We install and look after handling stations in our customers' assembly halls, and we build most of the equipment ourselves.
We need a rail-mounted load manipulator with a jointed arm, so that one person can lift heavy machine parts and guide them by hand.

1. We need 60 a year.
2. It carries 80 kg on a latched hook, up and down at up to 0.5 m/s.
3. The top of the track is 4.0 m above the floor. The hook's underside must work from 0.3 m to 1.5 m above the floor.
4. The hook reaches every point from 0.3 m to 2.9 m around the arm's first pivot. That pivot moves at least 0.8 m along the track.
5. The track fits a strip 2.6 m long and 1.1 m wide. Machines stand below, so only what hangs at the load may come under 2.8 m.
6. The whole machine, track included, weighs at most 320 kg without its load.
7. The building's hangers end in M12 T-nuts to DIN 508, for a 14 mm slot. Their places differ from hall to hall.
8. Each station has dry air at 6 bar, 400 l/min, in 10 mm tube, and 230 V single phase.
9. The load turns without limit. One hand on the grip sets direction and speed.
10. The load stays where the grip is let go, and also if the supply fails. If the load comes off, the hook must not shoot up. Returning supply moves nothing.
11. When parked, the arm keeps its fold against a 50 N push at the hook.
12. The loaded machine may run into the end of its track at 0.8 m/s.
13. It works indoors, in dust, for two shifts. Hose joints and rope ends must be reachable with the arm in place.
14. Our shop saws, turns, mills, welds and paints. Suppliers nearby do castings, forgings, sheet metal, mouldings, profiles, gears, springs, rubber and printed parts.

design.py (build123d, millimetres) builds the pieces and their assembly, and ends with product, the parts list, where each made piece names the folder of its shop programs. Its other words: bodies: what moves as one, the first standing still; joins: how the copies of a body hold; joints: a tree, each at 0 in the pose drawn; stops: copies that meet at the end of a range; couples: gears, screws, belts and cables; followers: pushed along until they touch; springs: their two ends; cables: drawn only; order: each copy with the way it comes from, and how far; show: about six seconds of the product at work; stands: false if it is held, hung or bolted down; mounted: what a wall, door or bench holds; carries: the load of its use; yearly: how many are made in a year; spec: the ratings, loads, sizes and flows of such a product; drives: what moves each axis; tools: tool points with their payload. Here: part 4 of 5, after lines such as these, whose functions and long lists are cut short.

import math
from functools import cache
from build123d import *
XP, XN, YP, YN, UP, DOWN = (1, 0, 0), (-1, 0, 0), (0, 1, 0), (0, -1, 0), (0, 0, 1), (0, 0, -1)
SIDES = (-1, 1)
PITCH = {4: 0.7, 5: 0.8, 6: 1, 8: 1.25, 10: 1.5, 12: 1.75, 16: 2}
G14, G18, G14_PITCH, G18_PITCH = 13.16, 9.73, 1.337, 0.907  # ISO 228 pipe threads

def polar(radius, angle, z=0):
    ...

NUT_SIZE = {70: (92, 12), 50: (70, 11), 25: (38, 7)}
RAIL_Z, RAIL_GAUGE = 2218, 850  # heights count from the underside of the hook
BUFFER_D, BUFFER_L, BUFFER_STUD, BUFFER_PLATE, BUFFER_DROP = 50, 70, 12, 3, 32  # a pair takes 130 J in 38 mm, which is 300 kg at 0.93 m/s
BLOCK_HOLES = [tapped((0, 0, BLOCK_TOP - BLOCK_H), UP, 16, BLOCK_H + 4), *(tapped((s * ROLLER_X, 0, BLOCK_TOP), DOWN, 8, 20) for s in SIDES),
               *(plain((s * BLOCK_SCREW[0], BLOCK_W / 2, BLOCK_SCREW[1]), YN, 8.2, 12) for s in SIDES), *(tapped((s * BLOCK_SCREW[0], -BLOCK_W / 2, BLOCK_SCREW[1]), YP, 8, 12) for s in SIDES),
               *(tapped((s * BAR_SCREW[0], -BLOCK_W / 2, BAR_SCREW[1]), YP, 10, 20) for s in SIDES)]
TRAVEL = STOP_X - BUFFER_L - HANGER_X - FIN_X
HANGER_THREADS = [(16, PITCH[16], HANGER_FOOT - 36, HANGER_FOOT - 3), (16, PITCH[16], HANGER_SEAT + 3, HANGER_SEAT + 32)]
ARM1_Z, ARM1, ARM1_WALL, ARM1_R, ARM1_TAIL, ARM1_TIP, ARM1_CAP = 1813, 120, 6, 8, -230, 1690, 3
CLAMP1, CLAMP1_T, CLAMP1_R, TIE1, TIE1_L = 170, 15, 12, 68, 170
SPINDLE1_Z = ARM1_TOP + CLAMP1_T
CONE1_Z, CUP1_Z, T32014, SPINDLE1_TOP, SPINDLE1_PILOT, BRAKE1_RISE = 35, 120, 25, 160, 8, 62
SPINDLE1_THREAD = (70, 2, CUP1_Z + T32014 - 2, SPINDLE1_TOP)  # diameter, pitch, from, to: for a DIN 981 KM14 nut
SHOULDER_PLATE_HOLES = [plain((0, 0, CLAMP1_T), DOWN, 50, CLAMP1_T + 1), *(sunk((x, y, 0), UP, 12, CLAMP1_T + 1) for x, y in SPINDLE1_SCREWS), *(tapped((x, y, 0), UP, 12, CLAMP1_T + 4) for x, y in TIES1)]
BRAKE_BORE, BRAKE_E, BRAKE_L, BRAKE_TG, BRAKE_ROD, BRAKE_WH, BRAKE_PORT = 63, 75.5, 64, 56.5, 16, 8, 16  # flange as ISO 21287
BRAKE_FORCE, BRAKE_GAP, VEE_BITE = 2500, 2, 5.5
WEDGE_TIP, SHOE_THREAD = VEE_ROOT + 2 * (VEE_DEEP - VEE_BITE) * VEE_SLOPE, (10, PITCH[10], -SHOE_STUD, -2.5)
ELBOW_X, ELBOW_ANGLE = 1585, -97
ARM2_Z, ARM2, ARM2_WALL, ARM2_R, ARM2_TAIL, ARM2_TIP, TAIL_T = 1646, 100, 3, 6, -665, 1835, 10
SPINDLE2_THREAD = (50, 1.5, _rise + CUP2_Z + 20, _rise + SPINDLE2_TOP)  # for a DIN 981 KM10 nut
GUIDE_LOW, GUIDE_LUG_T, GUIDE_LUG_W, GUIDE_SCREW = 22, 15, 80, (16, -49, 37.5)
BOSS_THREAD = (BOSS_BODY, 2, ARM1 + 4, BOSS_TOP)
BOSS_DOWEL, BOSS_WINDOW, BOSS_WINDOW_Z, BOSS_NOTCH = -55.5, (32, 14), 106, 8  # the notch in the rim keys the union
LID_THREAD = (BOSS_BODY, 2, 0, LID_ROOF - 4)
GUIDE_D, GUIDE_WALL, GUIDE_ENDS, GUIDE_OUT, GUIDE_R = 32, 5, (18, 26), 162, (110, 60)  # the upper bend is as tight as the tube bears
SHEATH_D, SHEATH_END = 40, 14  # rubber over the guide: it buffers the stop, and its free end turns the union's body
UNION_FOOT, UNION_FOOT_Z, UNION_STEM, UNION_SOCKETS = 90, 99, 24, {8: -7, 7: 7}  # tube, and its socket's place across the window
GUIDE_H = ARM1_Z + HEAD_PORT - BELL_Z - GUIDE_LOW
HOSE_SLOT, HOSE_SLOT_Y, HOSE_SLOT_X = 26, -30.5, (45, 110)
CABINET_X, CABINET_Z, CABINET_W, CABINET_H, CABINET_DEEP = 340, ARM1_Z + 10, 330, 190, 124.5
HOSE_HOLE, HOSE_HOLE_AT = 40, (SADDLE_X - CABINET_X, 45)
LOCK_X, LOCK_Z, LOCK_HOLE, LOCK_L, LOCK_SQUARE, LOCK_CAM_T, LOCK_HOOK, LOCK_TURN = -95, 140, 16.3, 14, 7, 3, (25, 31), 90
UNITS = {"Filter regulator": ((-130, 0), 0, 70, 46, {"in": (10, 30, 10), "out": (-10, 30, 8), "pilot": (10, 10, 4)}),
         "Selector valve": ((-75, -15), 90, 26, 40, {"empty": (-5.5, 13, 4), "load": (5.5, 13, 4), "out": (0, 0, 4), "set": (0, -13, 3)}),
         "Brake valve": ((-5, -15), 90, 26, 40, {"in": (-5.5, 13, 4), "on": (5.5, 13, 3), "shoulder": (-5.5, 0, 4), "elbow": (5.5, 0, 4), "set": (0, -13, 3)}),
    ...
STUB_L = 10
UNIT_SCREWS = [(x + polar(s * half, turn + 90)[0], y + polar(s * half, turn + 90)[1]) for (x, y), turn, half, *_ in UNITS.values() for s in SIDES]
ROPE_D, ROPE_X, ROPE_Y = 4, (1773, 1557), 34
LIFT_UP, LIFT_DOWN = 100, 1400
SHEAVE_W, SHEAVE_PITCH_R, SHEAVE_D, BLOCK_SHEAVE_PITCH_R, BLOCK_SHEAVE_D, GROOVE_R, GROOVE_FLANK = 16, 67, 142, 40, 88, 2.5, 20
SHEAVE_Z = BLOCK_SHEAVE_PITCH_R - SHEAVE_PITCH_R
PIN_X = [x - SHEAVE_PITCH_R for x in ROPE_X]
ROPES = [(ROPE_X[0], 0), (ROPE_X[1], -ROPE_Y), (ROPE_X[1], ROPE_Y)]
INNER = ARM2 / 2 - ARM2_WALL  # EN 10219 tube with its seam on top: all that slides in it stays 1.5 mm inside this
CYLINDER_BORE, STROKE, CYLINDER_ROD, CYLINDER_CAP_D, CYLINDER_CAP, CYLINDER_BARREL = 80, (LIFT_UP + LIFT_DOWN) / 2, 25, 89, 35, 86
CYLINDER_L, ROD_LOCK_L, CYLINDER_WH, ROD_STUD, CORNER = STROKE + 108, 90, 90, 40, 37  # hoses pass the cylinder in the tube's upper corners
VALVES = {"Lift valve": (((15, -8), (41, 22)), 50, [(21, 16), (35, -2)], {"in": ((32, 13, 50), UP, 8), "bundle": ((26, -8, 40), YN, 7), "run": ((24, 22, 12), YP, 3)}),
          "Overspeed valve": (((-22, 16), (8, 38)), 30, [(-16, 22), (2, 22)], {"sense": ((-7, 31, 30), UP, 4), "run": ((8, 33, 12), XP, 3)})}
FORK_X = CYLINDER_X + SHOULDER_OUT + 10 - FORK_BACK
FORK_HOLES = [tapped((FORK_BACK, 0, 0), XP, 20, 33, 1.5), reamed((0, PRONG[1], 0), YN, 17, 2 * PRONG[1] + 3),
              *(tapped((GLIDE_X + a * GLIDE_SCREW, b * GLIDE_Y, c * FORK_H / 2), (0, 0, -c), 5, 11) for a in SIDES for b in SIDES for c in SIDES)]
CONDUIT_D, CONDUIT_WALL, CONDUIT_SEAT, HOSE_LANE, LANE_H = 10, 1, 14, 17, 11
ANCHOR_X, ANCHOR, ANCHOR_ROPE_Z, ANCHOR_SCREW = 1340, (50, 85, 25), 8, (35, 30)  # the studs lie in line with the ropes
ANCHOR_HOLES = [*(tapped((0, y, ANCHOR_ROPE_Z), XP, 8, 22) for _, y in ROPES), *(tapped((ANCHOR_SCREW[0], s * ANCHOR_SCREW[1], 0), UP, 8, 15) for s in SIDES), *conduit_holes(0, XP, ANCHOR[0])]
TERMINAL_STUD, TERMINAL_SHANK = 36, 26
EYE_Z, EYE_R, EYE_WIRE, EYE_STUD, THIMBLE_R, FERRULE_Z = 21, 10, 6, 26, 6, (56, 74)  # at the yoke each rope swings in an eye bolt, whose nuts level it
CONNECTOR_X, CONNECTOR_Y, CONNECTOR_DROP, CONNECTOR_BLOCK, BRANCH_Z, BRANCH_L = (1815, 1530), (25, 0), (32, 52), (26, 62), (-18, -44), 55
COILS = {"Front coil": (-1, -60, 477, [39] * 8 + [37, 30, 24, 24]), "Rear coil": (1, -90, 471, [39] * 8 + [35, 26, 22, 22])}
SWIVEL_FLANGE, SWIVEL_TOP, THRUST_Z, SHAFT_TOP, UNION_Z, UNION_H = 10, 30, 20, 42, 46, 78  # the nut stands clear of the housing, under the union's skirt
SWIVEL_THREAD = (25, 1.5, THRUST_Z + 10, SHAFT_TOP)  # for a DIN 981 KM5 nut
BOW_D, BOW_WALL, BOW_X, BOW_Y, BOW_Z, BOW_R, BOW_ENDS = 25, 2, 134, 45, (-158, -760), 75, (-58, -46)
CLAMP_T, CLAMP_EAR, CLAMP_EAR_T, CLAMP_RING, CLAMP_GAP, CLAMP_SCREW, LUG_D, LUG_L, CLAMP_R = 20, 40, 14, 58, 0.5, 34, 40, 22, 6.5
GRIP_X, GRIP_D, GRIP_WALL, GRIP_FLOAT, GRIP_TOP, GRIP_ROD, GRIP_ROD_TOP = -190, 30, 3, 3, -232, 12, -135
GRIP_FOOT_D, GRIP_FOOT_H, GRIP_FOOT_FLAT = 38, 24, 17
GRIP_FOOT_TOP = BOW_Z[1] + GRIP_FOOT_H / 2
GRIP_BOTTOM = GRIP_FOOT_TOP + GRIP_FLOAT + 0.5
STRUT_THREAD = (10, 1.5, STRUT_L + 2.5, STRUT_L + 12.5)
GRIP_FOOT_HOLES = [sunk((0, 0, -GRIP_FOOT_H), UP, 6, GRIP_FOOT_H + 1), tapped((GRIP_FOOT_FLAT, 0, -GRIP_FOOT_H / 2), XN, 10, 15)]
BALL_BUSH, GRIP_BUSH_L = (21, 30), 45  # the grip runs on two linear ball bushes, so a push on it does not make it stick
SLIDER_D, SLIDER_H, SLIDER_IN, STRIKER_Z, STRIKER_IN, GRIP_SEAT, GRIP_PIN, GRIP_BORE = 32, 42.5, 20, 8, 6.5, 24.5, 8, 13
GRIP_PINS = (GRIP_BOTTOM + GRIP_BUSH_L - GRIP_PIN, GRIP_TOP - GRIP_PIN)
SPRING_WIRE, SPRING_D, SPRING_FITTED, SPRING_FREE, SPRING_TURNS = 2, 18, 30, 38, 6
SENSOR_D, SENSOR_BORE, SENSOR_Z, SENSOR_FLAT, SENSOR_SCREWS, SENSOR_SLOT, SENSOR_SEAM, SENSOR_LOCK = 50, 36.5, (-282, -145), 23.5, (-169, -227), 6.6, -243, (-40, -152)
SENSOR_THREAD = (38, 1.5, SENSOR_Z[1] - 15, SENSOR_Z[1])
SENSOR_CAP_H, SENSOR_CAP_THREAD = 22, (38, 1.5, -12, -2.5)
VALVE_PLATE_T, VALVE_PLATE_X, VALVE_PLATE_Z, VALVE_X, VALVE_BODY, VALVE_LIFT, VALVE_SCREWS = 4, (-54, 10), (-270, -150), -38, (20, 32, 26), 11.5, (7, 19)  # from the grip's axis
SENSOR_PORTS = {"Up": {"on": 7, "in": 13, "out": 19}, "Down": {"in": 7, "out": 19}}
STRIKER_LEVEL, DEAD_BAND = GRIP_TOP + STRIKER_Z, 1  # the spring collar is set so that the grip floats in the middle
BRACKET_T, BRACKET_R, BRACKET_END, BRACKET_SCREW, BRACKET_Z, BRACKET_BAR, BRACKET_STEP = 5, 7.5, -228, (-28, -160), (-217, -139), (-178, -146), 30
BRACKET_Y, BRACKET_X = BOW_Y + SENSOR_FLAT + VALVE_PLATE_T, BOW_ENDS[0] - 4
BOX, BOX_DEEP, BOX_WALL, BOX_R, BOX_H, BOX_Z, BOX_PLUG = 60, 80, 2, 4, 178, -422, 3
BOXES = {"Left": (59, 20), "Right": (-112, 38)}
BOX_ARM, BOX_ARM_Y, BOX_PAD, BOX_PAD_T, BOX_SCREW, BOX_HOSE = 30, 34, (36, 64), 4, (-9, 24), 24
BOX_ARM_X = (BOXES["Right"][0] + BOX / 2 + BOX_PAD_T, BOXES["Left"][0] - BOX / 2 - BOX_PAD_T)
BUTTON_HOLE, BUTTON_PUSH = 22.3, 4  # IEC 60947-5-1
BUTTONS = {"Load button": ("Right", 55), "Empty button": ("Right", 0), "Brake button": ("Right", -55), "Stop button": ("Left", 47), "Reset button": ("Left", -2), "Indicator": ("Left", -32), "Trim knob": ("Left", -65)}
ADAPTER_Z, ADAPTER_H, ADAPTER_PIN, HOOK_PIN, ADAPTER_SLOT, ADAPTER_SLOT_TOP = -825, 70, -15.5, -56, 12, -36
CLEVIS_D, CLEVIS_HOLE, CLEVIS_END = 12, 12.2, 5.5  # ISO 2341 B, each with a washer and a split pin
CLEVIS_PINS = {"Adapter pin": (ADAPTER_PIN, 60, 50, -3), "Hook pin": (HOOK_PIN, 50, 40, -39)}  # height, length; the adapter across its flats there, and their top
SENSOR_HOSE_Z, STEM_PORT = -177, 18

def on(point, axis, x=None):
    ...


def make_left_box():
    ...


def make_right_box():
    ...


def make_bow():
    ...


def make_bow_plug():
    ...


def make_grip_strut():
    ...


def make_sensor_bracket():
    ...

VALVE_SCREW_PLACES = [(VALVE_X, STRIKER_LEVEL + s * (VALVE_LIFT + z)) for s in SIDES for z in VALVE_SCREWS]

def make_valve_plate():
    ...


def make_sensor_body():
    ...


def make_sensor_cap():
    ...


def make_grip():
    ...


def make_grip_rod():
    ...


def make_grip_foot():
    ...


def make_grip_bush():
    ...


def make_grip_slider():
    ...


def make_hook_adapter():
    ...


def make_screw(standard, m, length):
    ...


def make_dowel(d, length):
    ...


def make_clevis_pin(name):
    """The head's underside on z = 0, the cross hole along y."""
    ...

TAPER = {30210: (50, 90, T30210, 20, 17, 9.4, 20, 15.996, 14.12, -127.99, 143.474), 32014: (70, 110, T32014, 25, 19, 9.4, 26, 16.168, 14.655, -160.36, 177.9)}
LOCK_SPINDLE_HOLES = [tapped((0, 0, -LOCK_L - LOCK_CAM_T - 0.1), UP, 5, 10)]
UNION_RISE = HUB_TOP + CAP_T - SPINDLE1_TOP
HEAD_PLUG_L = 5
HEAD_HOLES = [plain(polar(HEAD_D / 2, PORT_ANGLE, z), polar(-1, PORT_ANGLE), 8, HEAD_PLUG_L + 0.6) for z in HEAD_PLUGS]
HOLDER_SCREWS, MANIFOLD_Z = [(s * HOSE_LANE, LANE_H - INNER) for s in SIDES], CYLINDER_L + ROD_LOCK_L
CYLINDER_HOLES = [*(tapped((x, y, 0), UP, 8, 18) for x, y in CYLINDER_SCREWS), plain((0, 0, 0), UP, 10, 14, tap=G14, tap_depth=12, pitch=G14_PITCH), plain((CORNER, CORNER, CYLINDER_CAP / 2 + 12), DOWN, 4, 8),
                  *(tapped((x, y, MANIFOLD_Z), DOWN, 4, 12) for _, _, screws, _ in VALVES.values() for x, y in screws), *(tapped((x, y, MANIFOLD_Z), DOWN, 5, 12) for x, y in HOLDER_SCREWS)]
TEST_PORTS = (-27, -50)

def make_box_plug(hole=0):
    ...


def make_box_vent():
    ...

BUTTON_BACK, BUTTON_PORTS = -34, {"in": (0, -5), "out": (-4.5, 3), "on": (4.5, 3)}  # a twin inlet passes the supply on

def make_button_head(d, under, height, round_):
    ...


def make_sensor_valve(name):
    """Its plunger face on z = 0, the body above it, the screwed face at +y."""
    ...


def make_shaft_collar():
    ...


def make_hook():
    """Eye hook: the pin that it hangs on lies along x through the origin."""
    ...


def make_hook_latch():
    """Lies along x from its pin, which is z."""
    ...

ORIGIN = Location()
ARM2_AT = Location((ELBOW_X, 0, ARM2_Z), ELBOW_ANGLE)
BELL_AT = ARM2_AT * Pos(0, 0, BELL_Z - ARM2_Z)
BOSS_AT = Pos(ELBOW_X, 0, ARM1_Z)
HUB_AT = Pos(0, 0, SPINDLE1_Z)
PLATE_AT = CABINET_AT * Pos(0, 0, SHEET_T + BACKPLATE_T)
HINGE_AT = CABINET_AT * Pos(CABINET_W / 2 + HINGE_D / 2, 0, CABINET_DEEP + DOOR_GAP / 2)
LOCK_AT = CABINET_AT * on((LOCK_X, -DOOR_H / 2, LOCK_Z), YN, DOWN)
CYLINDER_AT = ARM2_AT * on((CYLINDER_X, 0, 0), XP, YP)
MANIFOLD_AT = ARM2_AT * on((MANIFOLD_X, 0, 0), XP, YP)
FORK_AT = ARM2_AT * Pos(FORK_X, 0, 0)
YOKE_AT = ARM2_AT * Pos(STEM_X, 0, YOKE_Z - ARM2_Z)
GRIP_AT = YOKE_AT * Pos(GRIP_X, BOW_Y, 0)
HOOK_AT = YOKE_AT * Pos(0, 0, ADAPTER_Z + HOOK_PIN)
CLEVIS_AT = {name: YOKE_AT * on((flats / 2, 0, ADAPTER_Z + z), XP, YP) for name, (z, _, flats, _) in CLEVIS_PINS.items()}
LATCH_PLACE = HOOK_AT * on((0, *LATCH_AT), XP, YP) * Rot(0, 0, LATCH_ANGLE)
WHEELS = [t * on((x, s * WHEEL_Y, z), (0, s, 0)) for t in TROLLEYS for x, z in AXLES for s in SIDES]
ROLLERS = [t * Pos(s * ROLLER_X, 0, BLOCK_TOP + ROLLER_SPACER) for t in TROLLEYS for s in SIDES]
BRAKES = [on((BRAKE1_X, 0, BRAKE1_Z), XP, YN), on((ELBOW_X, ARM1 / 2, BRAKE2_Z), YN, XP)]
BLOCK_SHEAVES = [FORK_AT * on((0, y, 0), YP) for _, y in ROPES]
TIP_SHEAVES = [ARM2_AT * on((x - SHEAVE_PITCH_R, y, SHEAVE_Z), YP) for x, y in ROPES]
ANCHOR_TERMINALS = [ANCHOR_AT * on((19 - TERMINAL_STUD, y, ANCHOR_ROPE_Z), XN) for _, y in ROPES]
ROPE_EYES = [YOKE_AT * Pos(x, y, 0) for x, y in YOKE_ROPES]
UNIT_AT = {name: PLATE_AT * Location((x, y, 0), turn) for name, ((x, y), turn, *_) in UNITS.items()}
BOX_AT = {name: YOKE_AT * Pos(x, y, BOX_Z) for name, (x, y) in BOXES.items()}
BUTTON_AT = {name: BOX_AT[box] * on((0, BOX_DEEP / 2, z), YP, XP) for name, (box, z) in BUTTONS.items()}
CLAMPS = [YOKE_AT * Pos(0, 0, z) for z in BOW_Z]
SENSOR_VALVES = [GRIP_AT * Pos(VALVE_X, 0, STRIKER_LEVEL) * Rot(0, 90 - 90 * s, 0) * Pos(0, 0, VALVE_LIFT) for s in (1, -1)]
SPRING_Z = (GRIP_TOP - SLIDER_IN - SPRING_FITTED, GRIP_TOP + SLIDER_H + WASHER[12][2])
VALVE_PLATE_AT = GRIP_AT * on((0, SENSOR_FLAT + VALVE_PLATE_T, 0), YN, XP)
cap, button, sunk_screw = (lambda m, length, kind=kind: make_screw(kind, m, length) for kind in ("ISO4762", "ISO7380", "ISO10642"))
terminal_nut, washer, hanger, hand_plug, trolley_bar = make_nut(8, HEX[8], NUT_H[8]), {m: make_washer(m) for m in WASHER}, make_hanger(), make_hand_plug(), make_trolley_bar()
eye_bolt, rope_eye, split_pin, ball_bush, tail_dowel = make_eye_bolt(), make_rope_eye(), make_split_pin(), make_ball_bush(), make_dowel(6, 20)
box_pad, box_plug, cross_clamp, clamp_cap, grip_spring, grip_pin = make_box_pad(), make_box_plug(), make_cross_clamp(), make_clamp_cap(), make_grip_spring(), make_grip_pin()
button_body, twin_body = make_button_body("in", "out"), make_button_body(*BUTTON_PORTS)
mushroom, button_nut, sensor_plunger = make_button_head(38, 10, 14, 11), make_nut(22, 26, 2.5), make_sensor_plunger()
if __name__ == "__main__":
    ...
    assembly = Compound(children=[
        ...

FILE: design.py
        BOX_AT["Left"] * make_left_box(),  # Left box-1
        BOX_AT["Right"] * make_right_box(),  # Right box-1
        *[YOKE_AT * on((x + s * (BOX_PAD_T + BOX_WALL), BOX_ARM_Y + BOX_SCREW[0], BOX_Z + b * BOX_SCREW[1]), (s, 0, 0)) * cap(4, 6) for x, s in zip(BOX_ARM_X, SIDES) for b in SIDES],  # Box screw
        *[BOX_AT[box] * on((0, 0, s * BOX_H / 2), (0, 0, s), XP) * box_plug for box, s in (("Left", 1), ("Left", -1), ("Right", -1))],  # Box plug
        BOX_AT["Right"] * Pos(0, 0, BOX_H / 2) * make_box_plug(16),  # Vented plug-1
        BOX_AT["Right"] * Pos(0, 0, BOX_H / 2) * make_box_vent(),  # Box vent-1
        *[p * Pos(0, 0, -BOX_WALL - 2.5) * button_nut for p in BUTTON_AT.values()],  # Button nut
        BUTTON_AT["Load button"] * button_body,  # Load button-1
        BUTTON_AT["Load button"] * mushroom,  # Load button head-1
        BUTTON_AT["Empty button"] * button_body,  # Empty button-1
        BUTTON_AT["Empty button"] * mushroom,  # Empty button head-1
        BUTTON_AT["Brake button"] * twin_body,  # Brake button-1
        BUTTON_AT["Brake button"] * mushroom,  # Brake button head-1
        BUTTON_AT["Stop button"] * button_body,  # Stop button-1
        BUTTON_AT["Stop button"] * make_button_head(28, 10, 9, 7),  # Stop button head-1
        BUTTON_AT["Reset button"] * button_body,  # Reset button-1
        BUTTON_AT["Reset button"] * make_button_head(24, 10, 5, 3),  # Reset button head-1
        BUTTON_AT["Indicator"] * twin_body,  # Indicator-1
        BUTTON_AT["Indicator"] * make_button_head(22, 6, 4, 3),  # Indicator head-1
        BUTTON_AT["Trim knob"] * twin_body,  # Trim knob-1
        BUTTON_AT["Trim knob"] * make_button_head(42, 12, 16, 8),  # Trim knob head-1
        *[p * cross_clamp for p in CLAMPS],  # Cross clamp
        *[p * Rot(0, 0, 180) * clamp_cap for p in CLAMPS],  # Clamp cap
        *[p * on((s * CLAMP_SCREW, -CLAMP_EAR_T, 0), YN) * cap(6, 25) for p in CLAMPS for s in SIDES],  # Clamp screw
        *[p * on((LUG_L / 2 - CLAMP_EAR, BOW_Y, -BOW_D / 2 - 8), DOWN) * make_screw("ISO4026", 6, 8) for p in CLAMPS],  # Lug screw
        YOKE_AT * Pos(0, BOW_Y, 0) * make_bow(),  # Bow-1
        YOKE_AT * on((BOW_ENDS[0], BOW_Y, BOW_Z[0]), XN) * make_bow_plug(),  # Bow plug-1
        YOKE_AT * on((BOW_ENDS[1], BOW_Y, BOW_Z[1]), XN) * make_grip_strut(),  # Grip strut-1
        YOKE_AT * make_sensor_bracket(),  # Sensor bracket-1
        YOKE_AT * on((BRACKET_X - BRACKET_T, BOW_Y, BOW_Z[0]), XN) * cap(10, 20),  # Bracket screw-1
        VALVE_PLATE_AT * make_valve_plate(),  # Valve plate-1
        GRIP_AT * make_sensor_body(),  # Sensor body-1
        GRIP_AT * Pos(0, 0, SENSOR_Z[1]) * make_sensor_cap(),  # Sensor cap-1
        GRIP_AT * on(polar(SENSOR_THREAD[0] / 2 + 8, *SENSOR_LOCK), polar(1, SENSOR_LOCK[0])) * cap(5, 8),  # Cap lock screw-1
        VALVE_PLATE_AT * on((0, SENSOR_SCREWS[0], -BRACKET_T), DOWN) * button(4, 16),  # Sensor screw-1
        *[VALVE_PLATE_AT * on(p, DOWN) * button(4, 10) for p in ((0, SENSOR_SCREWS[1], 0), (*BRACKET_SCREW, -BRACKET_T))],  # Plate screw
        SENSOR_VALVES[0] * make_sensor_valve("Up"),  # Up valve-1
        SENSOR_VALVES[0] * sensor_plunger,  # Up plunger-1
        SENSOR_VALVES[1] * make_sensor_valve("Down"),  # Down valve-1
        SENSOR_VALVES[1] * sensor_plunger,  # Down plunger-1
        *[VALVE_PLATE_AT * on((x, y, 0), DOWN) * button(4, 10) for x, y in VALVE_SCREW_PLACES],  # Valve screw
        GRIP_AT * Pos(0, 0, GRIP_FOOT_TOP) * make_grip_foot(),  # Grip foot-1
        GRIP_AT * Pos(0, 0, GRIP_FOOT_TOP) * make_grip_rod(),  # Grip rod-1
        GRIP_AT * on((0, 0, GRIP_FOOT_TOP - GRIP_FOOT_H), DOWN) * sunk_screw(6, 35),  # Rod screw-1
        GRIP_AT * Pos(0, 0, GRIP_TOP - SLIDER_IN - SPRING_FITTED - 12) * make_shaft_collar(),  # Spring collar-1
        GRIP_AT * on((GRIP_ROD / 2 + 5, 0, GRIP_TOP - SLIDER_IN - SPRING_FITTED - 6), XP) * make_screw("ISO4026", 4, 5),  # Collar screw-1
        GRIP_AT * Pos(0, 0, GRIP_BOTTOM) * make_grip(),  # Grip-1
        GRIP_AT * Pos(0, 0, GRIP_BOTTOM) * make_grip_bush(),  # Grip bush-1
        GRIP_AT * Pos(0, 0, GRIP_TOP) * make_grip_slider(),  # Grip slider-1
        *[GRIP_AT * on((0, 0.2 - GRIP_D / 2, z), YN, XP) * grip_pin for z in GRIP_PINS],  # Grip pin
        *[GRIP_AT * Pos(0, 0, z) * ball_bush for z in (GRIP_BOTTOM, GRIP_TOP + SLIDER_H - BALL_BUSH[1])],  # Ball bush
        GRIP_AT * Pos(0, 0, GRIP_TOP + SLIDER_H) * washer[12],  # Spring seat-1
        GRIP_AT * on((-STRIKER_IN, 0, STRIKER_LEVEL), XN) * make_dowel(6, 40),  # Striker-1
        *[GRIP_AT * Pos(0, 0, z) * grip_spring for z in SPRING_Z],  # Grip spring
        YOKE_AT * Pos(0, 0, ADAPTER_Z) * make_hook_adapter(),  # Hook adapter-1
        CLEVIS_AT["Adapter pin"] * make_clevis_pin("Adapter pin"),  # Adapter pin-1
        CLEVIS_AT["Hook pin"] * make_clevis_pin("Hook pin"),  # Hook pin-1
        *[CLEVIS_AT[name] * on((0, 0, -flats), DOWN) * washer[12] for name, (_, _, flats, _) in CLEVIS_PINS.items()],  # Pin washer
        *[CLEVIS_AT[name] * on((0, CLEVIS_D / 2, CLEVIS_END - length), YP, XP) * split_pin for name, (_, length, _, _) in CLEVIS_PINS.items()],  # Split pin
        HOOK_AT * make_hook(),  # Hook-1
        LATCH_PLACE * make_hook_latch(),  # Hook latch-1
    ])


# ---- The product
def spot(place, point=(0, 0, 0)):
    return [round(v, 3) for v in (place * Pos(point)).position]


def way(place, direction=UP):
    return [round(v, 6) for v in (Rot(place.orientation) * Pos(direction)).position]


def copies(*items):
    """"Pin" is Pin-1, ("Pin", 4) are the first four, ("Pin", 5, 8) the next four."""
    spans = [(item, 1, 1) if isinstance(item, str) else (item[0], 1, item[1]) if len(item) == 2 else item for item in items]
    return [name if name[0] == "@" or name[-1].isdigit() else f"{name}-{k}" for name, first, last in spans for k in range(first, last + 1)]


def thread(d, pitch, start, end, male=True):
    start, end = ([0, 0, p] if isinstance(p, (int, float)) else list(p) for p in (start, end))
    return {"male": male, "d": d, "pitch": pitch, "from": start, "to": end}


def tapped_threads(holes):
    return [thread(h["tap"], h.get("pitch") or PITCH[h["tap"]], h["at"], Vector(h["at"]) + Vector(h["along"]) * h["tap_depth"], male=False) for h in holes if "tap" in h]


def bought(name, material, finish, grams, *threads):
    return {"bought": name, "material": material, "finish": finish, "grams": grams, **({"threads": list(threads)} if threads else {})}


S235, S355, C45, CRMO, DC01, ALU, POM, PHENOLIC = "mild steel S235", "structural steel S355", "steel C45", "alloy steel 42CrMo4", "steel DC01", "aluminium 6061-T6", "acetal (POM)", "phenolic laminate"
YELLOW, BLACK, GREY, PALE, CREAM, ZINC, SILVER, BRIGHT = "#f7b500 paint", "black paint", "#b4b6ba paint", "#dcdde2 paint", "#e4e4cf paint", "zinc steel", "anodised aluminium", "bright steel"

MADE = {(S355, YELLOW): ["Side tube", "Cross tube", "Shoulder pad", "First arm", "Second arm", "Stem", "Sensor bracket"],
        (S235, YELLOW): ["Gusset", "Arm cap", "Tail plate", "Box arm", "Box pad", "Bow", "Bow plug", "Grip strut"],
        (C45, YELLOW): ["Sheave pin"],
        (S355, BLACK): ["Shoulder plate", "Shoulder strap", "Elbow plate", "Elbow strap", "Yoke", "Swivel shaft"],
        (S235, BLACK): ["Brake bracket", "Saddle", "Tie sleeve"],
        (C45, "blackened steel"): ["Wheel axle", "Elbow housing", "Elbow lid", "Block pin", "Front hub", "Rear hub"],
        (CRMO, "blackened steel"): ["Shoulder spindle", "Elbow spindle"], (CRMO, ZINC): ["Hanger"],  # from bar that is sold quenched and tempered
        ("ductile iron", "#3c3c3e paint"): ["Shoulder housing"],
        (S355, GREY): ["Guide foot", "Guide lug", "Hose guide"],
        (DC01, CREAM): ["Cabinet", "Door"], (S235, CREAM): ["Lock tab"], (DC01, PALE): ["Tip cover"], (S235, PALE): ["Left box", "Right box"],
        (S355, ZINC): ["Trolley plate", "Trolley bar"], (S235, ZINC): ["Backplate", "Rope anchor", "Valve plate"], (C45, ZINC): ["Swivel housing", "Hook adapter"],
        (C45, BRIGHT): ["Bearing spacer", "Brake drum"], ("stainless steel 304", "stainless steel"): ["Conduit", "Grip foot", "Grip spring"], ("hardened shaft steel", "ground steel"): ["Grip rod"],
        ("aluminium 6063-T6", "#dedee2 anodised aluminium"): ["Rail"], ("aluminium 6063-T6", "#8c0f14 paint"): ["Grip"],
        (ALU, SILVER): ["Trolley block", "Shoulder cap", "Cross clamp", "Clamp cap", "Sensor body", "Sensor cap"], (ALU, "aluminium"): ["End stop", "Sheave block", "Sheave washer", "Conduit holder", "Grip bush", "Grip slider"],
        ("PA6", "#eeeee6 plastic"): ["Wheel"], ("PA6", "#b5b3a2 plastic"): ["Tip sheave", "Block sheave"],
        (POM, "white plastic"): ["Glide pad"], (PHENOLIC, "#7a4a24 plastic"): ["Brake shoe"]}
MADE_THREADS = {"Elbow housing": [thread(*BOSS_THREAD)], "Elbow lid": [thread(*LID_THREAD, male=False)], "Sensor body": [thread(*SENSOR_THREAD, male=False)], "Sensor cap": [thread(*SENSOR_CAP_THREAD)],
                "Grip strut": [thread(*STRUT_THREAD)], "Brake shoe": [thread(*SHOE_THREAD)], "Hanger": [thread(*end) for end in HANGER_THREADS],
                **{name: tapped_threads(holes) for name, holes in (
                    ("Grip foot", GRIP_FOOT_HOLES), ("Trolley block", BLOCK_HOLES), ("Shoulder plate", SHOULDER_PLATE_HOLES), ("Sheave block", FORK_HOLES), ("Rope anchor", ANCHOR_HOLES))}}
# Screws and threaded rods are of class 8.8 or better. Those without a lock nut go in with thread locker.
STANDARD = {"ISO4762 M8x75": ["Stop screw"], "ISO4762 M8x30": ["Trolley screw"], "ISO4762 M8x40": ["Roller screw"], "ISO4762 M4x10": ["Inlet screw"], "ISO4762 M6x70": ["Brake screw"], "ISO4762 M6x20": ["Cabinet screw"],
            "ISO4762 M4x8": ["Unit screw"], "ISO4762 M5x20": ["Pad screw", "Holder screw"], "ISO4762 M4x30": ["Union screw"], "ISO4762 M4x6": ["Box screw"], "ISO4762 M6x25": ["Clamp screw"], "ISO4762 M10x20": ["Bracket screw"], "ISO4762 M10x30": ["Bar screw"], "ISO4762 M8x20": ["Guide screw"],
            "ISO4762 M4x40": ["Manifold screw"], "ISO4762 M5x8": ["Cap lock screw"], "ISO7380 M5x16": ["Cap screw"], "ISO7380 M5x8": ["Cam screw"], "ISO7380 M4x8": ["Keeper screw", "Cover screw"], "ISO7380 M8x16": ["Floor screw"], "ISO7380 M4x16": ["Sensor screw"], "ISO7380 M4x10": ["Valve screw", "Plate screw"],
            "ISO10642 M12x30": ["Spindle screw"], "ISO10642 M10x30": ["Bell screw"], "ISO10642 M8x25": ["Tail screw"], "ISO10642 M8x20": ["Swivel screw"], "ISO10642 M6x35": ["Rod screw"],
            "ISO4017 M16x45": ["Flange bolt"], "ISO4017 M12x150": ["Tie bolt"], "ISO4026 M5x8": ["Lid screw"], "ISO4026 M5x6": ["Hub screw"], "ISO4026 M6x8": ["Lug screw"], "ISO4026 M4x5": ["Collar screw"], f"ROD M12x{TIE1_L}": ["Tie rod"],
            "ISO7040 M16": ["Hanger lock nut"], "ISO7040 M12": ["Tie nut"], "ISO4032 M8": ["Terminal nut"], "ISO4035 M20x1.5": ["Rod nut"], "ISO7089 M16": ["Hanger washer"], "ISO7089 M12": ["Tie washer", "Pin washer", "Spring seat"],
            "ISO2338 5x12": ["Housing dowel"], "ISO2338 6x20": ["Tail dowel"], "ISO2338 6x40": ["Striker"], "ORING 71x3": ["Drum seal"],
            **{f"BEARING {size}": [f"{name} inner", f"{name} outer"] for name, size in (("Wheel bearing", 6201), ("Guide roller", 608), ("Sheave bearing", 6203), ("Swivel bearing", 6005))}}
RACE, PLATED = ("bearing steel 100Cr6", "ground steel"), ("brass", "nickel")
AIR_UNITS = {"Filter regulator": ("air filter regulator G1/4, 40 um, 0.5 to 8 bar, with gauge and lockable shut-off and dump valve", 380),
             "Selector valve": ("3/2 air valve M5, one pilot, spring return, 8 bar", 80), "Brake valve": ("3/2 air valve M5, normally closed, one pilot, spring return, 8 bar", 80),
             "Booster relay": ("1:1 air booster relay G1/4, relieving, 900 l/min", 380), "Tube terminal": ("multi-tube connector, 3 x 3 mm", 40),
             "Empty regulator": ("precision air regulator G1/8, 0.05 to 2 bar, with gauge", 160), "Load regulator": ("precision air regulator G1/8, 0.1 to 8 bar, with gauge, lockable", 160)}
CONTROLS = {"Load button": ("3/2 air push-button valve 22 mm, self-holding, green mushroom", "#18a048"), "Empty button": ("3/2 air push-button valve 22 mm, normally open, blue mushroom", "#1e78d2"),
            "Brake button": ("3/2 air push-button valve 22 mm, twin inlet, normally open, latching, black mushroom", "black"), "Stop button": ("3/2 air stop valve 22 mm, normally open, latching, red", "#c82828"),
            "Reset button": ("3/2 air push-button valve 22 mm, self-holding, drops out at 5 bar, black", "black"), "Indicator": ("in-line air pressure indicator 22 mm, two outlets, green", "#1c5c3c"),
            "Trim knob": ("air pressure regulator 22 mm, twin inlet, 0.5 to 4 bar in 8 turns, black knob", "black")}
SENSORS = {"Up": "proportional 3/2 plunger air valve M3, twin inlet, normally closed, spring return", "Down": "proportional 3/2 plunger air valve M3, normally closed, spring return"}
INLET_UNION, ELBOW_UNION, SWIVEL_UNION = "rotary union G1/4, one passage, 10 bar", "rotary union, one passage for 8 mm and three for 3 mm tube, 10 bar, with 3 m of tube moulded into each outlet", "rotary union, six passages for 3 mm tube, 10 bar, with 1 m of tube moulded into each port of the rotor"
BRAKE = f"two-stage brake air cylinder {BRAKE_BORE} x 5, spring applied with {BRAKE_FORCE} N, released by 5 bar"
CYLINDER = f"low-friction air cylinder {CYLINDER_BORE} x {STROKE:g}, round, 10 bar, cushioned, with spring-applied rod lock 5 kN and valve flange"
ROPE_END = "thimble eye for 4 mm wire rope, on an eye bolt M8 x 35, 140 kg"
SPIRAL, THRUST, HINGE = "polyurethane spiral hose, three cores, 2.2 m reach", "thrust ball bearing 51105, 25 x 42 x 11", "lift-off barrel hinge 10 x 50, steel, for welding"
BUFFER, BUFFER_PARTS = "cellular polyurethane buffer 50 x 70, stud M10, steel face, 65 J", ("Buffer foot", "Buffer rubber", "Buffer cap")
HOOK, LOCK = "forged eye hook with sprung latch, EN 1677-5, WLL 750 kg", "quarter-turn cabinet lock M16 x 1, slotted, with a sprung detent at both ends"
BOUGHT = {
    "Buffer foot": bought(BUFFER, "zinc steel", ZINC, 53, thread(10, PITCH[10], 0, -BUFFER_STUD)), "Buffer rubber": bought(BUFFER, "polyurethane foam", "#d8cfa8 rubber", 68),
    "Buffer cap": bought(BUFFER, "zinc steel", ZINC, 46),
    "Wheel circlip": bought("shaft circlip DIN 471 12 x 1, groove 11.5 x 1.1", "spring steel", "blackened spring steel", 0.5),
    "Pin circlip": bought("shaft circlip DIN 471 17 x 1, groove 16.2 x 1.1", "spring steel", "blackened spring steel", 0.8),
    "Roller spacer": bought("spacer sleeve 12 x 8.2 x 8", S235, ZINC, 3.8),
    **{f"{joint} bearing {part}": bought(f"taper roller bearing {size}, {TAPER[size][0]} x {TAPER[size][1]} x {TAPER[size][2]}", *RACE, grams)
       for joint, size, masses in (("Shoulder", 32014, (270, 570)), ("Elbow", 30210, (178, 362))) for part, grams in zip(("cup", "cone"), masses)},
    "Shoulder seal": bought("rotary shaft seal 90 x 110 x 12, type A, nbr", "rubber", "black rubber", 83),
    "Elbow seal": bought("rotary shaft seal 70 x 90 x 10, type A, nbr", "rubber", "black rubber", 55),
    **{f"{joint} nut": bought(f"bearing nut DIN 981 KM{m // 5}, M{m} x {pitch:g}", C45, BRIGHT, grams, thread(m, pitch, 0, NUT_SIZE[m][1], male=False))
       for joint, (m, pitch, *_), grams in (("Shoulder", SPINDLE1_THREAD, 240), ("Elbow", SPINDLE2_THREAD, 148), ("Swivel", SWIVEL_THREAD, 28))},
    **{f"{joint} tab washer": bought(f"tab washer DIN 5406 MB{m // 5}", DC01, BRIGHT, grams) for joint, m, grams in (("Shoulder", 70, 28), ("Elbow", 50, 14), ("Swivel", 25, 5.5))},
    "Elbow union stem": bought(ELBOW_UNION, "aluminium", "#26282c anodised aluminium", 690),
    "Elbow union body": bought(ELBOW_UNION, "aluminium", "#b4b6ba anodised aluminium", 250, *(thread(8, 1, h["at"], Vector(h["at"]) + Vector(h["along"]) * h["depth"], male=False) for h in HEAD_HOLES)),
    "Port plug": bought("socket screw plug M8 x 1", C45, "blackened steel", 1.6, thread(8, 1, 0, -HEAD_PLUG_L)),
    "Guide sheath": bought("rubber hose 32 x 4, grey, 70 shore a", "rubber EPDM", "#b4b6ba rubber", 250),
    "Lock housing": bought(LOCK, "zinc", "chrome", 15, thread(16, 1, 0, -LOCK_L)), "Lock spindle": bought(LOCK, "zinc", "chrome", 8, *tapped_threads(LOCK_SPINDLE_HOLES)),
    "Housing nut": bought("panel nut M16 x 1", S235, ZINC, 2.2, thread(16, 1, 0, 2.5, male=False)), "Lock cam": bought("hook cam for a quarter-turn lock, square 7", S235, ZINC, 12),
    "Inlet union body": bought(INLET_UNION, "aluminium", "aluminium", 50),
    "Inlet union rotor": bought(INLET_UNION, "stainless steel", "stainless steel", 30, thread(G14, G14_PITCH, -UNION_RISE, -UNION_RISE - 10)),
    "Spindle fitting": bought("push-in pneumatic fitting G1/4, 10 mm tube, straight, 10 bar", *PLATED, 28, thread(G14, G14_PITCH, 0, -7)),
    "Brake fitting": bought("push-in pneumatic fitting G1/8, 4 mm tube, straight, 10 bar", *PLATED, 12, thread(G18, G18_PITCH, 0, -6)),
    "Flow fuse": bought("air fuse G1/4 with silencer, shuts at 105 l/min outward", *PLATED, 50, thread(G14, G14_PITCH, 0, -9)),
    "Lift valve": bought("proportional 3/3 air valve, closed centre, poppet seats, two pilots, inlet check valve, flanged, 350 l/min", "aluminium", "#55585e paint", 130),
    "Overspeed valve": bought("3/2 air amplifier valve, normally open, self-holding, trips at 0.05 bar, flanged", "aluminium", "#55585e paint", 60),
    "Brake cylinder": bought(BRAKE, "aluminium", "aluminium", 950, thread(G18, G18_PITCH, (-BRAKE_E / 2, 0, -BRAKE_PORT), (7.5 - BRAKE_E / 2, 0, -BRAKE_PORT), male=False)),
    "Brake rod": bought(BRAKE, "stainless steel", "stainless steel", 70, thread(10, PITCH[10], BRAKE_WH, BRAKE_WH - 16, male=False)),
    "Grommet": bought("rubber cable sleeve for a 40 mm hole", "rubber", "black rubber", 8), "Tube grommet": bought("rubber cable sleeve for a 10 mm hole", "rubber", "black rubber", 0.6),
    "Stem grommet": bought("rubber cable sleeve for an 18 mm hole", "rubber", "black rubber", 1.2),
    "Hinge pin": bought(HINGE, S235, CREAM, 18.5), "Hinge socket": bought(HINGE, S235, CREAM, 10.6),
    **{name: bought(title, "aluminium", "#55585e paint", grams) for name, (title, grams) in AIR_UNITS.items()},
    "Hole plug": bought("ribbed hole plug 32 mm, domed head 38", "LDPE", "black plastic", 4), "Hand plug": bought("ribbed hole plug 60 mm, flat head 66", "LDPE", "#f7b500 plastic", 7),
    "Lift cylinder": bought(CYLINDER, "aluminium", "aluminium", 5300, *tapped_threads(CYLINDER_HOLES)),
    "Lift piston": bought(CYLINDER, C45, "chrome", 4350, thread(20, 1.5, 0, ROD_STUD)),
    "Rope terminal": bought("swaged stud terminal M8 for 4 mm wire rope", "stainless steel 316", "stainless steel", 20, thread(8, PITCH[8], 0, -TERMINAL_STUD)),
    "Eye bolt": bought(ROPE_END, "stainless steel 316", "stainless steel", 28, thread(8, PITCH[8], EYE_Z - EYE_R - EYE_WIRE / 2, -EYE_STUD)), "Rope eye": bought(ROPE_END, "stainless steel 316", "stainless steel", 18),
    "Front connector": bought("three-core bulkhead connector M16 x 1 with an elbow and two test ports", "aluminium", "aluminium", 115, thread(16, 1, 0, 11), *(thread(8, 1, (13, 0, z), (7, 0, z), male=False) for z in TEST_PORTS)),
    "Rear connector": bought("three-core bulkhead connector M16 x 1 with a test branch", "aluminium", "#26282c anodised aluminium", 55, thread(16, 1, 0, 9)),
    "Test port": bought("capped test coupling M8 x 1", "brass", "black plastic", 16, thread(8, 1, 0, -5)),
    "Front coil": bought(SPIRAL, "TPU", "#1f66b0 plastic", 520), "Rear coil": bought(SPIRAL, "TPU", "#1f66b0 plastic", 520),
    "Coil foot": bought("three-core elbow connector, stud M12", "aluminium", "#26282c anodised aluminium", 22, thread(12, PITCH[12], 0, -10)),
    "Thrust housing washer": bought(THRUST, *RACE, 22.2), "Thrust balls": bought(THRUST, *RACE, 15), "Thrust shaft washer": bought(THRUST, *RACE, 22.8),
    "Swivel union body": bought(SWIVEL_UNION, "aluminium", "#8e9094 anodised aluminium", 360),
    "Swivel union rotor": bought(SWIVEL_UNION, "stainless steel", "stainless steel", 240, thread(16, 1.5, SHAFT_TOP - UNION_Z, SHAFT_TOP - UNION_Z - 11)),
    "Box plug": bought("tube end plug for tube 80 x 60 x 2", "LDPE", "#dcdde2 plastic", 15), "Vented plug": bought("tube end plug for tube 80 x 60 x 2, with a 16 mm hole", "LDPE", "#dcdde2 plastic", 15),
    "Box vent": bought("push-in exhaust silencer 16 mm", "HDPE", "grey plastic", 3),
    "Button nut": bought("panel nut M22 x 1", *PLATED, 4, thread(22, 1, 0, 2.5, male=False)),
    **{name: bought(title, "zinc", "chrome", 55, thread(22, 1, 0, -12)) for name, (title, _) in CONTROLS.items()},
    **{f"{name} head": bought(title, "PA6", f"{colour} plastic", 10) for name, (title, colour) in CONTROLS.items()},
    **{f"{name} valve": bought(title, "aluminium", "aluminium", 40, *(thread(4, PITCH[4], (0, SENSOR_FLAT, z), (0, SENSOR_FLAT - 8, z), male=False) for z in VALVE_SCREWS)) for name, title in SENSORS.items()},
    **{f"{name} plunger": bought(title, "stainless steel", "stainless steel", 3) for name, title in SENSORS.items()},
    "Spring collar": bought("shaft collar 12 x 22 x 12", "stainless steel", "stainless steel", 24, thread(4, PITCH[4], (11, 0, 6), (6, 0, 6), male=False)),
    "Grip pin": bought("slotted spring pin ISO 8752 3 x 8, heavy duty, 6.32 kN", "spring steel", "oiled spring steel", 0.26),
    "Ball bush": bought("linear ball bush 12 x 21 x 30, standard, 410 N", "bearing steel", "ground steel", 42),
    **{name: bought(f"clevis pin ISO2341 B 12 x {length}, 3.2 mm cross hole, zinc-plated", "free-cutting steel", ZINC, round(9 + 0.89 * length)) for name, (_, length, _, _) in CLEVIS_PINS.items()},
    "Split pin": bought("opened split pin ISO1234 3.2 x 20, in 12 mm pin, zinc-plated steel", "mild steel", ZINC, 1.4),
    "Hook": bought(HOOK, CRMO, ZINC, 560), "Hook latch": bought(HOOK, "stainless steel", ZINC, 15)}
PIECES = {**{name: {"folder": name.lower().replace(" ", "_"), "material": material, "finish": finish, **({"threads": MADE_THREADS[name]} if name in MADE_THREADS else {})} for (material, finish), names in MADE.items() for name in names},
          **{name: {"bought": size} for size, names in STANDARD.items() for name in names}, **BOUGHT}
PIECES["Tie rod"]["finish"] = PIECES["Cap lock screw"]["finish"] = "blackened steel"
PIECES["Wheel circlip"]["flexible"] = PIECES["Pin circlip"]["flexible"] = True

PUSHED = [name for name in BUTTONS if name.endswith("button")]
SHEAVES = [f"{kind} sheave {k}" for kind in ("block", "tip") for k in (1, 2, 3)]
BODIES = {
    "rails": copies(("Rail", 2), ("End stop", 4), *((name, 4) for name in BUFFER_PARTS), ("Stop screw", 8)),
    "carriage": copies(("Trolley plate", 4), ("Trolley block", 4), ("Trolley screw", 8), ("Trolley bar", 2), ("Bar screw", 8), ("Wheel axle", 12), ("Wheel bearing inner", 24), ("Wheel circlip", 24), ("Guide roller inner", 8), ("Roller spacer", 16), ("Roller screw", 8),
                       ("Hanger", 4), ("Hanger washer", 4), ("Hanger lock nut", 4), ("Side tube", 2), ("Cross tube", 2), ("Gusset", 4), "Shoulder pad", "Shoulder housing", ("Flange bolt", 6), ("Shoulder bearing cup", 2), "Shoulder seal",
                       "Shoulder cap", ("Cap screw", 4), "Inlet union body", ("Inlet screw", 2)),
    **{f"wheel {k}": [f"Wheel-{k}", f"Wheel bearing outer-{k}"] for k in range(1, 25)},
    **{f"roller {k}": [f"Guide roller outer-{k}"] for k in range(1, 9)},
    "first arm": copies(("Shoulder bearing cone", 2), "Shoulder spindle", "Bearing spacer", "Shoulder tab washer", "Shoulder nut", "Inlet union rotor", "Spindle fitting", "Shoulder plate", ("Spindle screw", 8), "Shoulder strap", ("Tie rod", 4), ("Tie washer", 4),
                        ("Tie nut", 4), "Brake bracket", ("Brake cylinder", 2), ("Brake screw", 8), ("Brake fitting", 2), "First arm", ("Arm cap", 2), "Saddle", "Cabinet", "Backplate", ("Cabinet screw", 4), "Grommet", "Lock tab",
                        ("Hinge pin", 2), *UNITS, ("Unit screw", len(UNIT_SCREWS)), "Elbow housing", "Housing dowel", ("Elbow bearing cup", 2), "Elbow seal", ("Drum seal", 2), "Elbow lid", "Lid screw", "Elbow union stem", ("Hand plug", 2), ("Tube grommet", 2)),
    **{f"{name} shoe": [f"Brake {part}-{k}" for part in ("rod", "shoe")] for k, name in enumerate(("shoulder", "elbow"), 1)}, "door": copies("Door", ("Hinge socket", 2), "Lock housing", "Housing nut"), "door lock": copies("Lock spindle", "Lock cam", "Cam screw"),
    "second arm": copies(("Elbow bearing cone", 2), "Elbow spindle", "Brake drum", "Elbow tab washer", "Elbow nut", "Elbow union body", ("Port plug", 2), "Guide foot", "Hose guide", "Guide sheath", "Guide lug", ("Guide screw", 2),
                         "Elbow plate", ("Bell screw", 5), "Elbow strap", ("Tie sleeve", 4), ("Tie bolt", 4), ("Tie washer", 5, 8), ("Tie nut", 5, 8), "Second arm", ("Hand plug", 3, 6), "Tail plate", ("Tail dowel", 2), ("Tail screw", 4),
                         "Lift cylinder", "Flow fuse", *VALVES, ("Manifold screw", 4), "Conduit holder", ("Holder screw", 2), ("Conduit", 2), ("Floor screw", 3), ("Sheave bearing inner", 4, 6),
                         ("Sheave pin", 2), ("Keeper screw", 2), "Front hub", "Rear hub", ("Hub screw", 2), ("Pin circlip", 3, 5), "Rope anchor", ("Rope terminal", 3), ("Terminal nut", 3), "Tip cover", ("Cover screw", 2),
                         "Front connector", ("Test port", 2), "Rear connector", *COILS),
    "piston": copies("Lift piston", "Rod nut", "Sheave block", ("Glide pad", 4), ("Pad screw", 8), "Block pin", ("Sheave washer", 4), ("Pin circlip", 2), ("Sheave bearing inner", 3)),
    **{name: [f"{name[:-2].capitalize()}-{name[-1]}", f"Sheave bearing outer-{k}"] for k, name in enumerate(SHEAVES, 1)},
    "yoke": copies("Yoke", ("Eye bolt", 3), ("Rope eye", 3), ("Terminal nut", 4, 9), ("Coil foot", 2), "Swivel housing", ("Swivel screw", 4), "Swivel bearing outer", "Thrust housing washer", "Swivel union body", ("Union screw", 3)),
    "thrust cage": ["Thrust balls-1"],
    "handle": copies("Swivel shaft", "Swivel bearing inner", "Thrust shaft washer", "Swivel tab washer", "Swivel nut", "Swivel union rotor", "Stem", "Tube grommet-3", "Stem grommet", "Box arm", ("Box pad", 2), "Left box", "Right box", ("Box screw", 4), ("Box plug", 3), "Vented plug", "Box vent",
                     ("Button nut", 7), *BUTTONS, "Indicator head", ("Cross clamp", 2), ("Clamp cap", 2), ("Clamp screw", 4), ("Lug screw", 2), "Bow", "Bow plug", "Grip strut", "Sensor bracket", "Bracket screw", "Valve plate", "Sensor body",
                     "Sensor cap", "Cap lock screw", "Hole plug", "Sensor screw", ("Plate screw", 2), "Up valve", "Down valve", ("Valve screw", 4), "Grip foot", "Grip rod", "Rod screw", "Spring collar", "Collar screw", ("Grip spring", 2),
                     "Hook adapter", "Adapter pin", "Pin washer", "Split pin"),
    **{name.lower(): [f"{name} head-1"] for name in (*PUSHED, "Trim knob")},
    "grip": copies("Grip", "Grip bush", "Grip slider", ("Ball bush", 2), "Spring seat", ("Grip pin", 2), "Striker"), "up plunger": ["Up plunger-1"], "down plunger": ["Down plunger-1"],
    "hook pin": ["Hook pin-1", "Pin washer-2", "Split pin-2"], "hook": ["Hook-1"], "latch": ["Hook latch-1"]}


def joins(how, *pairs):
    return [[*copies(a, b), how] for a, b in pairs]


JOINS = [
    *joins("weld", *((f"Cross tube-{k}", other) for k in (1, 2) for other in ("Shoulder pad", "Side tube-1", "Side tube-2", f"Gusset-{k}", f"Gusset-{k + 2}")), *((f"Gusset-{k}", f"Side tube-{(k + 1) // 2}") for k in range(1, 5)),
           ("Brake bracket", "Shoulder plate"), *((f"{name}-{k}", other) for name, other in (("Arm cap", "First arm"), ("Hinge pin", "Cabinet"), ("Hinge socket", "Door"), ("Box pad", "Box arm")) for k in (1, 2)), ("Lock tab", "Cabinet"),
           ("Hose guide", "Guide foot"), ("Guide lug", "Guide foot"), *((f"Tie sleeve-{k}", "Elbow strap") for k in range(1, 5)),
           ("Swivel shaft", "Stem"), ("Box arm", "Stem"), ("Bow plug", "Bow"), ("Grip strut", "Bow")),
    *joins("press", *((f"Wheel axle-{k}", f"Trolley plate-{(k + 2) // 3}") for k in range(1, 13)),
           *((f"{joint} {part}", f"{joint} {seat}") for joint in ("Shoulder", "Elbow") for part, seat in (("bearing cup-1", "housing"), ("bearing cup-2", "housing"), ("seal", "housing"), ("bearing cone-1", "spindle"), ("bearing cone-2", "spindle"))),
           ("Brake drum", "Elbow spindle"), ("Housing dowel", "Elbow housing"), ("Grommet", "Backplate"), ("Tube grommet-1", "First arm"), ("Tube grommet-2", "First arm"), ("Tube grommet-3", "Stem"), ("Stem grommet", "Stem"),
           *((f"Hand plug-{k}", "First arm" if k < 3 else "Second arm") for k in range(1, 7)), ("Hole plug", "Sensor cap"),
           ("Guide sheath", "Hose guide"), ("Guide sheath", "Elbow union body"), ("Tail dowel-1", "Tail plate"), ("Tail dowel-2", "Tail plate"),
           ("Swivel bearing inner", "Swivel shaft"), ("Swivel bearing outer", "Swivel housing"), ("Box plug-1", "Left box"), ("Box plug-2", "Left box"), ("Box plug-3", "Right box"), ("Vented plug", "Right box"), ("Box vent", "Vented plug"),
           ("Grip bush", "Grip"), ("Grip slider", "Grip"), ("Grip pin-1", "Grip"), ("Grip pin-2", "Grip"), ("Striker", "Grip slider"), ("Ball bush-1", "Grip bush"), ("Ball bush-2", "Grip slider")),
    *joins("linked", *((f"Split pin-{k}", name) for k, name in enumerate(CLEVIS_PINS, 1))),
    *joins("glue", *((f"Conduit-{k}", other) for k in (1, 2) for other in ("Conduit holder", "Rope anchor")), *((f"Buffer rubber-{k}", f"Buffer {plate}-{k}") for k in range(1, 5) for plate in ("foot", "cap"))),
    *joins("snap", *(BODIES[f"wheel {k}"] for k in range(1, 25)), *(BODIES[name] for name in SHEAVES), *((f"Wheel circlip-{k}", f"Wheel axle-{(k + 1) // 2}") for k in range(1, 25)),
           *((f"Pin circlip-{k}", shaft) for k, shaft in enumerate(("Block pin", "Block pin", "Front hub", "Rear hub", "Rear hub"), 1)))]


def joint(name, kind, base, moves, place, axis=UP, **more):
    return {"name": name, "type": kind, "on": base, "moves": moves, "at": spot(place), "axis": way(place, axis), **more}


ELBOW_SWING, DOOR_SWING, LATCH_SWING = 150, 180, 38  # the hose guide swings so far each way from the first arm's line
ELBOW_RANGE = [s * ELBOW_SWING - 90 - ELBOW_ANGLE for s in SIDES]
JOINTS = [
    joint("travel", "slide", "rails", "carriage", Pos(0, 0, RAIL_Z), XP, range=[-TRAVEL, TRAVEL]),
    joint("shoulder", "hinge", "carriage", "first arm", HUB_AT),
    joint("elbow", "hinge", "first arm", "second arm", BOSS_AT, range=ELBOW_RANGE),
    joint("lift", "cord", "second arm", "yoke", ARM2_AT * Pos(ROPE_X[0], 0, -INNER), DOWN, range=[-LIFT_UP, LIFT_DOWN]),
    joint("swivel", "hinge", "yoke", "handle", YOKE_AT),
    joint("thrust cage", "hinge", "yoke", "thrust cage", YOKE_AT * Pos(0, 0, THRUST_Z)),
    joint("piston", "slide", "second arm", "piston", FORK_AT, XP, range=[-LIFT_UP / 2, LIFT_DOWN / 2]),
    *(joint(name, "hinge", "piston" if name.startswith("block") else "second arm", name, place) for name, place in zip(SHEAVES, BLOCK_SHEAVES + TIP_SHEAVES)),  # the ropes turn them
    *(joint(f"{name} {k}", "hinge", "carriage", f"{name} {k}", place) for name, places in (("wheel", WHEELS), ("roller", ROLLERS)) for k, place in enumerate(places, 1)),  # the rails turn them
    *(joint(f"{name} brake", "slide", "first arm", f"{name} shoe", place, range=[0, BRAKE_GAP]) for name, place in zip(("shoulder", "elbow"), BRAKES)),
    joint("door lock", "hinge", "door", "door lock", LOCK_AT, range=[0, LOCK_TURN], holds_by=copies("Lock spindle", "Lock housing")),
    joint("door", "hinge", "first arm", "door", HINGE_AT, YP, range=[0, DOOR_SWING], after={"door lock": LOCK_TURN}, lifts_off=True),
    joint("grip", "slide", "handle", "grip", GRIP_AT * Pos(0, 0, GRIP_TOP), range=[-GRIP_FLOAT, GRIP_FLOAT]),
    *(joint(f"{name} plunger", "slide", "handle", f"{name} plunger", place, range=[0, GRIP_FLOAT - DEAD_BAND]) for name, place in zip(("up", "down"), SENSOR_VALVES)),
    *(joint(name.lower(), "slide", "handle", name.lower(), BUTTON_AT[name], DOWN, range=[0, BUTTON_PUSH], **({"holds_by": copies(f"{name} head", name)} if "latching" in CONTROLS[name][0] else {})) for name in PUSHED),
    joint("trim knob", "hinge", "handle", "trim knob", BUTTON_AT["Trim knob"], range=[-1440, 1440], holds_by=copies("Trim knob head", "Trim knob")),
    joint("hook pin", "hinge", "handle", "hook pin", HOOK_AT, XP), joint("hook", "hinge", "handle", "hook", HOOK_AT, XP, slack=True),
    joint("latch", "hinge", "hook", "latch", LATCH_PLACE, DOWN, range=[0, LATCH_SWING], holds_by="hand")]  # its own spring shuts it


def hose(d, finish, *runs):
    """Straight runs with a bend at each corner. A run is a body, a frame and corners in it; a corner's fourth number is its own radius."""
    corners = [(body, Vector(spot(place, point[:3])), point[3:]) for body, place, *points in runs for point in points]
    ways = [(b[1] - a[1]).normalized() for a, b in zip(corners, corners[1:])]
    through = [(*corners[0][:2], ways[0])]
    for (body, corner, own), before, after in zip(corners[1:], ways, ways[1:]):
        radius, half = own[0] if own else 3.1 * d, math.radians(before.get_angle(after)) / 2
        middle = [(body, corner + (after - before).normalized() * radius * (1 / math.cos(half) - 1), (before + after).normalized())] if own else []
        through += [(body, corner - before * radius * math.tan(half), before), *middle, (body, corner + after * radius * math.tan(half), after)]
    through.append((*corners[-1][:2], ways[-1]))
    apart = [b for a, b in zip(through, through[1:]) if (b[1] - a[1]).dot(b[2]) > 0.5]
    return {"d": d, "finish": finish, "through": [[body, spot(ORIGIN, p), way(ORIGIN, w)] for body, p, w in (through[0], *apart)]}


def rope(k):
    """From the anchor back round a block sheave, forward over a tip sheave and down to the yoke."""
    (x, y), r = ROPES[k], BLOCK_SHEAVE_PITCH_R
    anchor = spot(ANCHOR_TERMINALS[k], (0, 0, TERMINAL_SHANK)), way(ARM2_AT, XN)
    wraps = [("piston", (FORK_X - r * math.sin(a), y, -r * math.cos(a)), (-math.cos(a), 0, math.sin(a))) for a in map(math.radians, range(0, 181, 45))]
    wraps += [("second arm", (x - SHEAVE_PITCH_R * (1 - math.sin(a)), y, SHEAVE_Z + SHEAVE_PITCH_R * math.cos(a)), (math.cos(a), 0, -math.sin(a))) for a in map(math.radians, range(0, 91, 45))]
    wraps += [("second arm", (x, y, -INNER), DOWN)]
    return {"d": ROPE_D, "finish": "stainless steel", "through": [["second arm", *anchor], *([body, spot(ARM2_AT, p), way(ARM2_AT, w)] for body, p, w in wraps), ["yoke", spot(ROPE_EYES[k], (0, 0, FERRULE_Z[1])), list(DOWN)]]}


def port(unit, name, height=None):
    """The mouth of a port on the backplate, or the point at that height over it."""
    x, y, _ = UNITS[unit][4][name]
    return spot(PLATE_AT.inverse() * UNIT_AT[unit], (x, y, height or UNITS[unit][3] + STUB_L))


def link(start, end, height):
    """A tube that arches from one port to another."""
    return hose(UNITS[start[0]][4][start[1]][2], AIR, ("first arm", PLATE_AT, port(*start), port(*start, height), port(*end, height), port(*end)))


def from_cabinet(unit, name, offset, height, lane):
    """Runs from a port, through the grommet at that offset, to a lane (y) in the first arm."""
    x, y = HOSE_HOLE_AT[0] + offset[0], HOSE_HOLE_AT[1] + offset[1]
    return ("first arm", PLATE_AT, port(unit, name), port(unit, name, height), (x, y, height)), ("first arm", ORIGIN, (CABINET_X + x, lane, CABINET_Z + y))


def to_elbow(unit, name, offset, height):
    """From a port along the first arm, through the housing's window, to its socket in the union."""
    tube, window = UNITS[unit][4][name][2], ARM1_Z + BOSS_WINDOW_Z
    lane = UNION_SOCKETS[tube]
    return hose(tube, AIR if tube == 8 else SLEEVE, *from_cabinet(unit, name, offset, height, lane),
                ("first arm", ORIGIN, (ELBOW_X - 500, lane, CABINET_Z + HOSE_HOLE_AT[1] + offset[1]), (ELBOW_X - 200, lane, window), (ELBOW_X - UNION_FOOT / 2, lane, window)))


def from_elbow(side, entry, corner):
    """Runs from the union's body round the guide, and by the hose slot into a corner of the second arm; side is its place in the guide."""
    head, foot = GUIDE_LOW + GUIDE_H, GUIDE_LOW
    return (("second arm", BELL_AT, (side, SHEATH_END, head), (side, GUIDE_OUT, head, GUIDE_R[1]), (side, GUIDE_OUT, foot, GUIDE_R[0]), (side, 20, foot), (4 + side, -7 + side / 2, 9), (34 + 0.55 * side, -23 + 0.85 * side, -8), (62, HOSE_SLOT_Y + side, -13)),
            ("second arm", ARM2_AT, (HOSE_SLOT_X[1] - 10, *entry), (HOSE_SLOT_X[1] + 40, *corner)))


def valve_socket(name, end, out=0):
    """The mouth of a port of a valve on the rod lock, or the point so far out from it."""
    at, outward, _ = VALVES[name][3][end]
    return tuple(Vector(at) + Vector(outward) * out)


def to_connector(lane, x):
    """Runs through a conduit and the anchor, over the hubs and down into a connector."""
    over = SHEAVE_Z + 16
    return "second arm", ARM2_AT, (ANCHOR_X + 65, lane, LANE_H - INNER), (PIN_X[1] - 30, lane, over), (x - 28, lane, over), (x, lane / 5, over), (x, 0, 9 - ARM2 / 2)


def button_port(name, end, back=0):
    return spot(YOKE_AT.inverse() * BUTTON_AT[name], (*BUTTON_PORTS[end], BUTTON_BACK - back))


def level_z(level):
    """The tubes lie one over the other in the box arm."""
    return BOX_Z + 3.2 * (1.5 - level)


def to_button(name, end, level):
    """Runs from the box arm to the back of a button; the outer levels turn off first."""
    box_x, behind = BOXES[BUTTONS[name][0]][0], button_port(name, end, 36.4 - 3.2 * abs(level - 1))
    inside = box_x - math.copysign(BOX / 2 - 14, box_x)
    return (inside, BOX_ARM_Y, level_z(level)), (inside, behind[1], level_z(level)), behind, button_port(name, end)


def out_of_stem(x, y, name, end, level):
    return (x, y, level_z(level)), (x, BOX_ARM_Y, level_z(level)), *to_button(name, end, level)


def core(angle, name, end, level):
    """One of the ring of six that runs from the swivel union down the stem, to a button."""
    x, y, _ = polar(CORE_RING, angle)
    return pilot((x, y, UNION_Z + 10), *out_of_stem(x, y, name, end, level))


def sensor_core(angle, *start):
    """From one of the grip's valves into the stem, and up the ring of six to the swivel union."""
    x, y, z = polar(CORE_RING, angle, SENSOR_HOSE_Z + 0.9)
    return pilot(*start, (-80, y, z), (x, y, z), (x, y, UNION_Z + 10))


def valve_port(name, end, back=0):
    return spot(YOKE_AT.inverse() * SENSOR_VALVES[list(SENSORS).index(name)], (0, SENSOR_FLAT - VALVE_BODY[1] - back, SENSOR_PORTS[name][end]))


def pilot(*points):
    return hose(3, AIR, ("handle", YOKE_AT, *points))


def jumper(a, b, back=12):
    return pilot(button_port(*a), button_port(*a, back), button_port(*b, back), button_port(*b))

# Air: 6 bar works air, 350 l/min at most, comes through the inlet union and the hollow shoulder spindle to the filter regulator. There is no electric part.
# Power line, 8 mm: filter regulator, booster relay, elbow union, lift valve, rod side of the lift cylinder (4536 mm2: 227 N at the hook for each bar).
# The lift valve is flanged on the cylinder and shut at rest, with a check valve in its inlet: any weight stays where the grip is let go, and no burst hose or lost supply lets it down.
# The grip's up and down valves open it in proportion, so they set the speed; the trim knob sets their supply, and so the top speed (0.5 m/s).
# Load and Empty only choose the pressure that is on offer for lifting: 4.8 bar, which is the overload limit, or 1 bar. Neither button moves the hook, and Empty cannot vent the cylinder.
# If the load is lost, the cap side's air shuts the flow fuse at 0.7 m/s. Its pressure then trips the overspeed valve, which vents the rod lock until Stop and Reset are worked.
# Pilot line, 4 mm: the empty and the load regulator feed the selector valve, which pilots the booster relay. The brake valve feeds both brake cylinders, to release them.
# Six 3 mm cores pass the swivel union. Air, load and brake run in the front coil and through the elbow union to the cabinet; run, up and down in the rear coil to the lift valve.
# The air core feeds Stop, Reset and the indicator in a row. All else is fed behind them: the run core (rod lock), trim knob and grip, Brake, and through Empty the self-holding Load.
# So Stop or a loss of supply shuts the lift valve and lets springs apply the rod lock and both brakes, and Reset moves nothing.
AIR, SLEEVE, CORE_RING, BUNDLE_CORNER = "#2f7fd0 plastic", "black plastic", 3.4, (-42, 24)
CABLES = [
    *(rope(k) for k in range(3)),
    hose(10, AIR, *from_cabinet("Filter regulator", "in", (-10, -4), 110, 0), ("first arm", ORIGIN, (0, 0, CABINET_Z + HOSE_HOLE_AT[1] - 4), (0, 0, SPINDLE1_Z - SPINDLE1_PILOT - 24))),
    to_elbow("Booster relay", "out", (10, 6), 140), to_elbow("Tube terminal", "bundle", (1, 10), 152),
    hose(8, AIR, *from_elbow(3.8, (-29, 42), (-CORNER, CORNER)), ("second arm", MANIFOLD_AT, (-CORNER, CORNER, valve_socket("Lift valve", "in", 27)[2]), valve_socket("Lift valve", "in", 27), valve_socket("Lift valve", "in"))),
    hose(7, SLEEVE, *from_elbow(-3.8, (-38, 40), BUNDLE_CORNER), ("second arm", MANIFOLD_AT, (*BUNDLE_CORNER, 45), (*HOLDER_SCREWS[0], 45)), to_connector(-HOSE_LANE, CONNECTOR_X[0])),
    hose(7, SLEEVE, ("second arm", MANIFOLD_AT, valve_socket("Lift valve", "bundle"), (*HOLDER_SCREWS[1], valve_socket("Lift valve", "bundle")[2])), to_connector(HOSE_LANE, CONNECTOR_X[1])),
    hose(4, AIR, ("second arm", CYLINDER_AT, (CORNER, CORNER, CYLINDER_CAP / 2 + 12)),
         ("second arm", MANIFOLD_AT, (CORNER, CORNER, valve_socket("Overspeed valve", "sense", 14)[2]), valve_socket("Overspeed valve", "sense", 14), valve_socket("Overspeed valve", "sense"))),
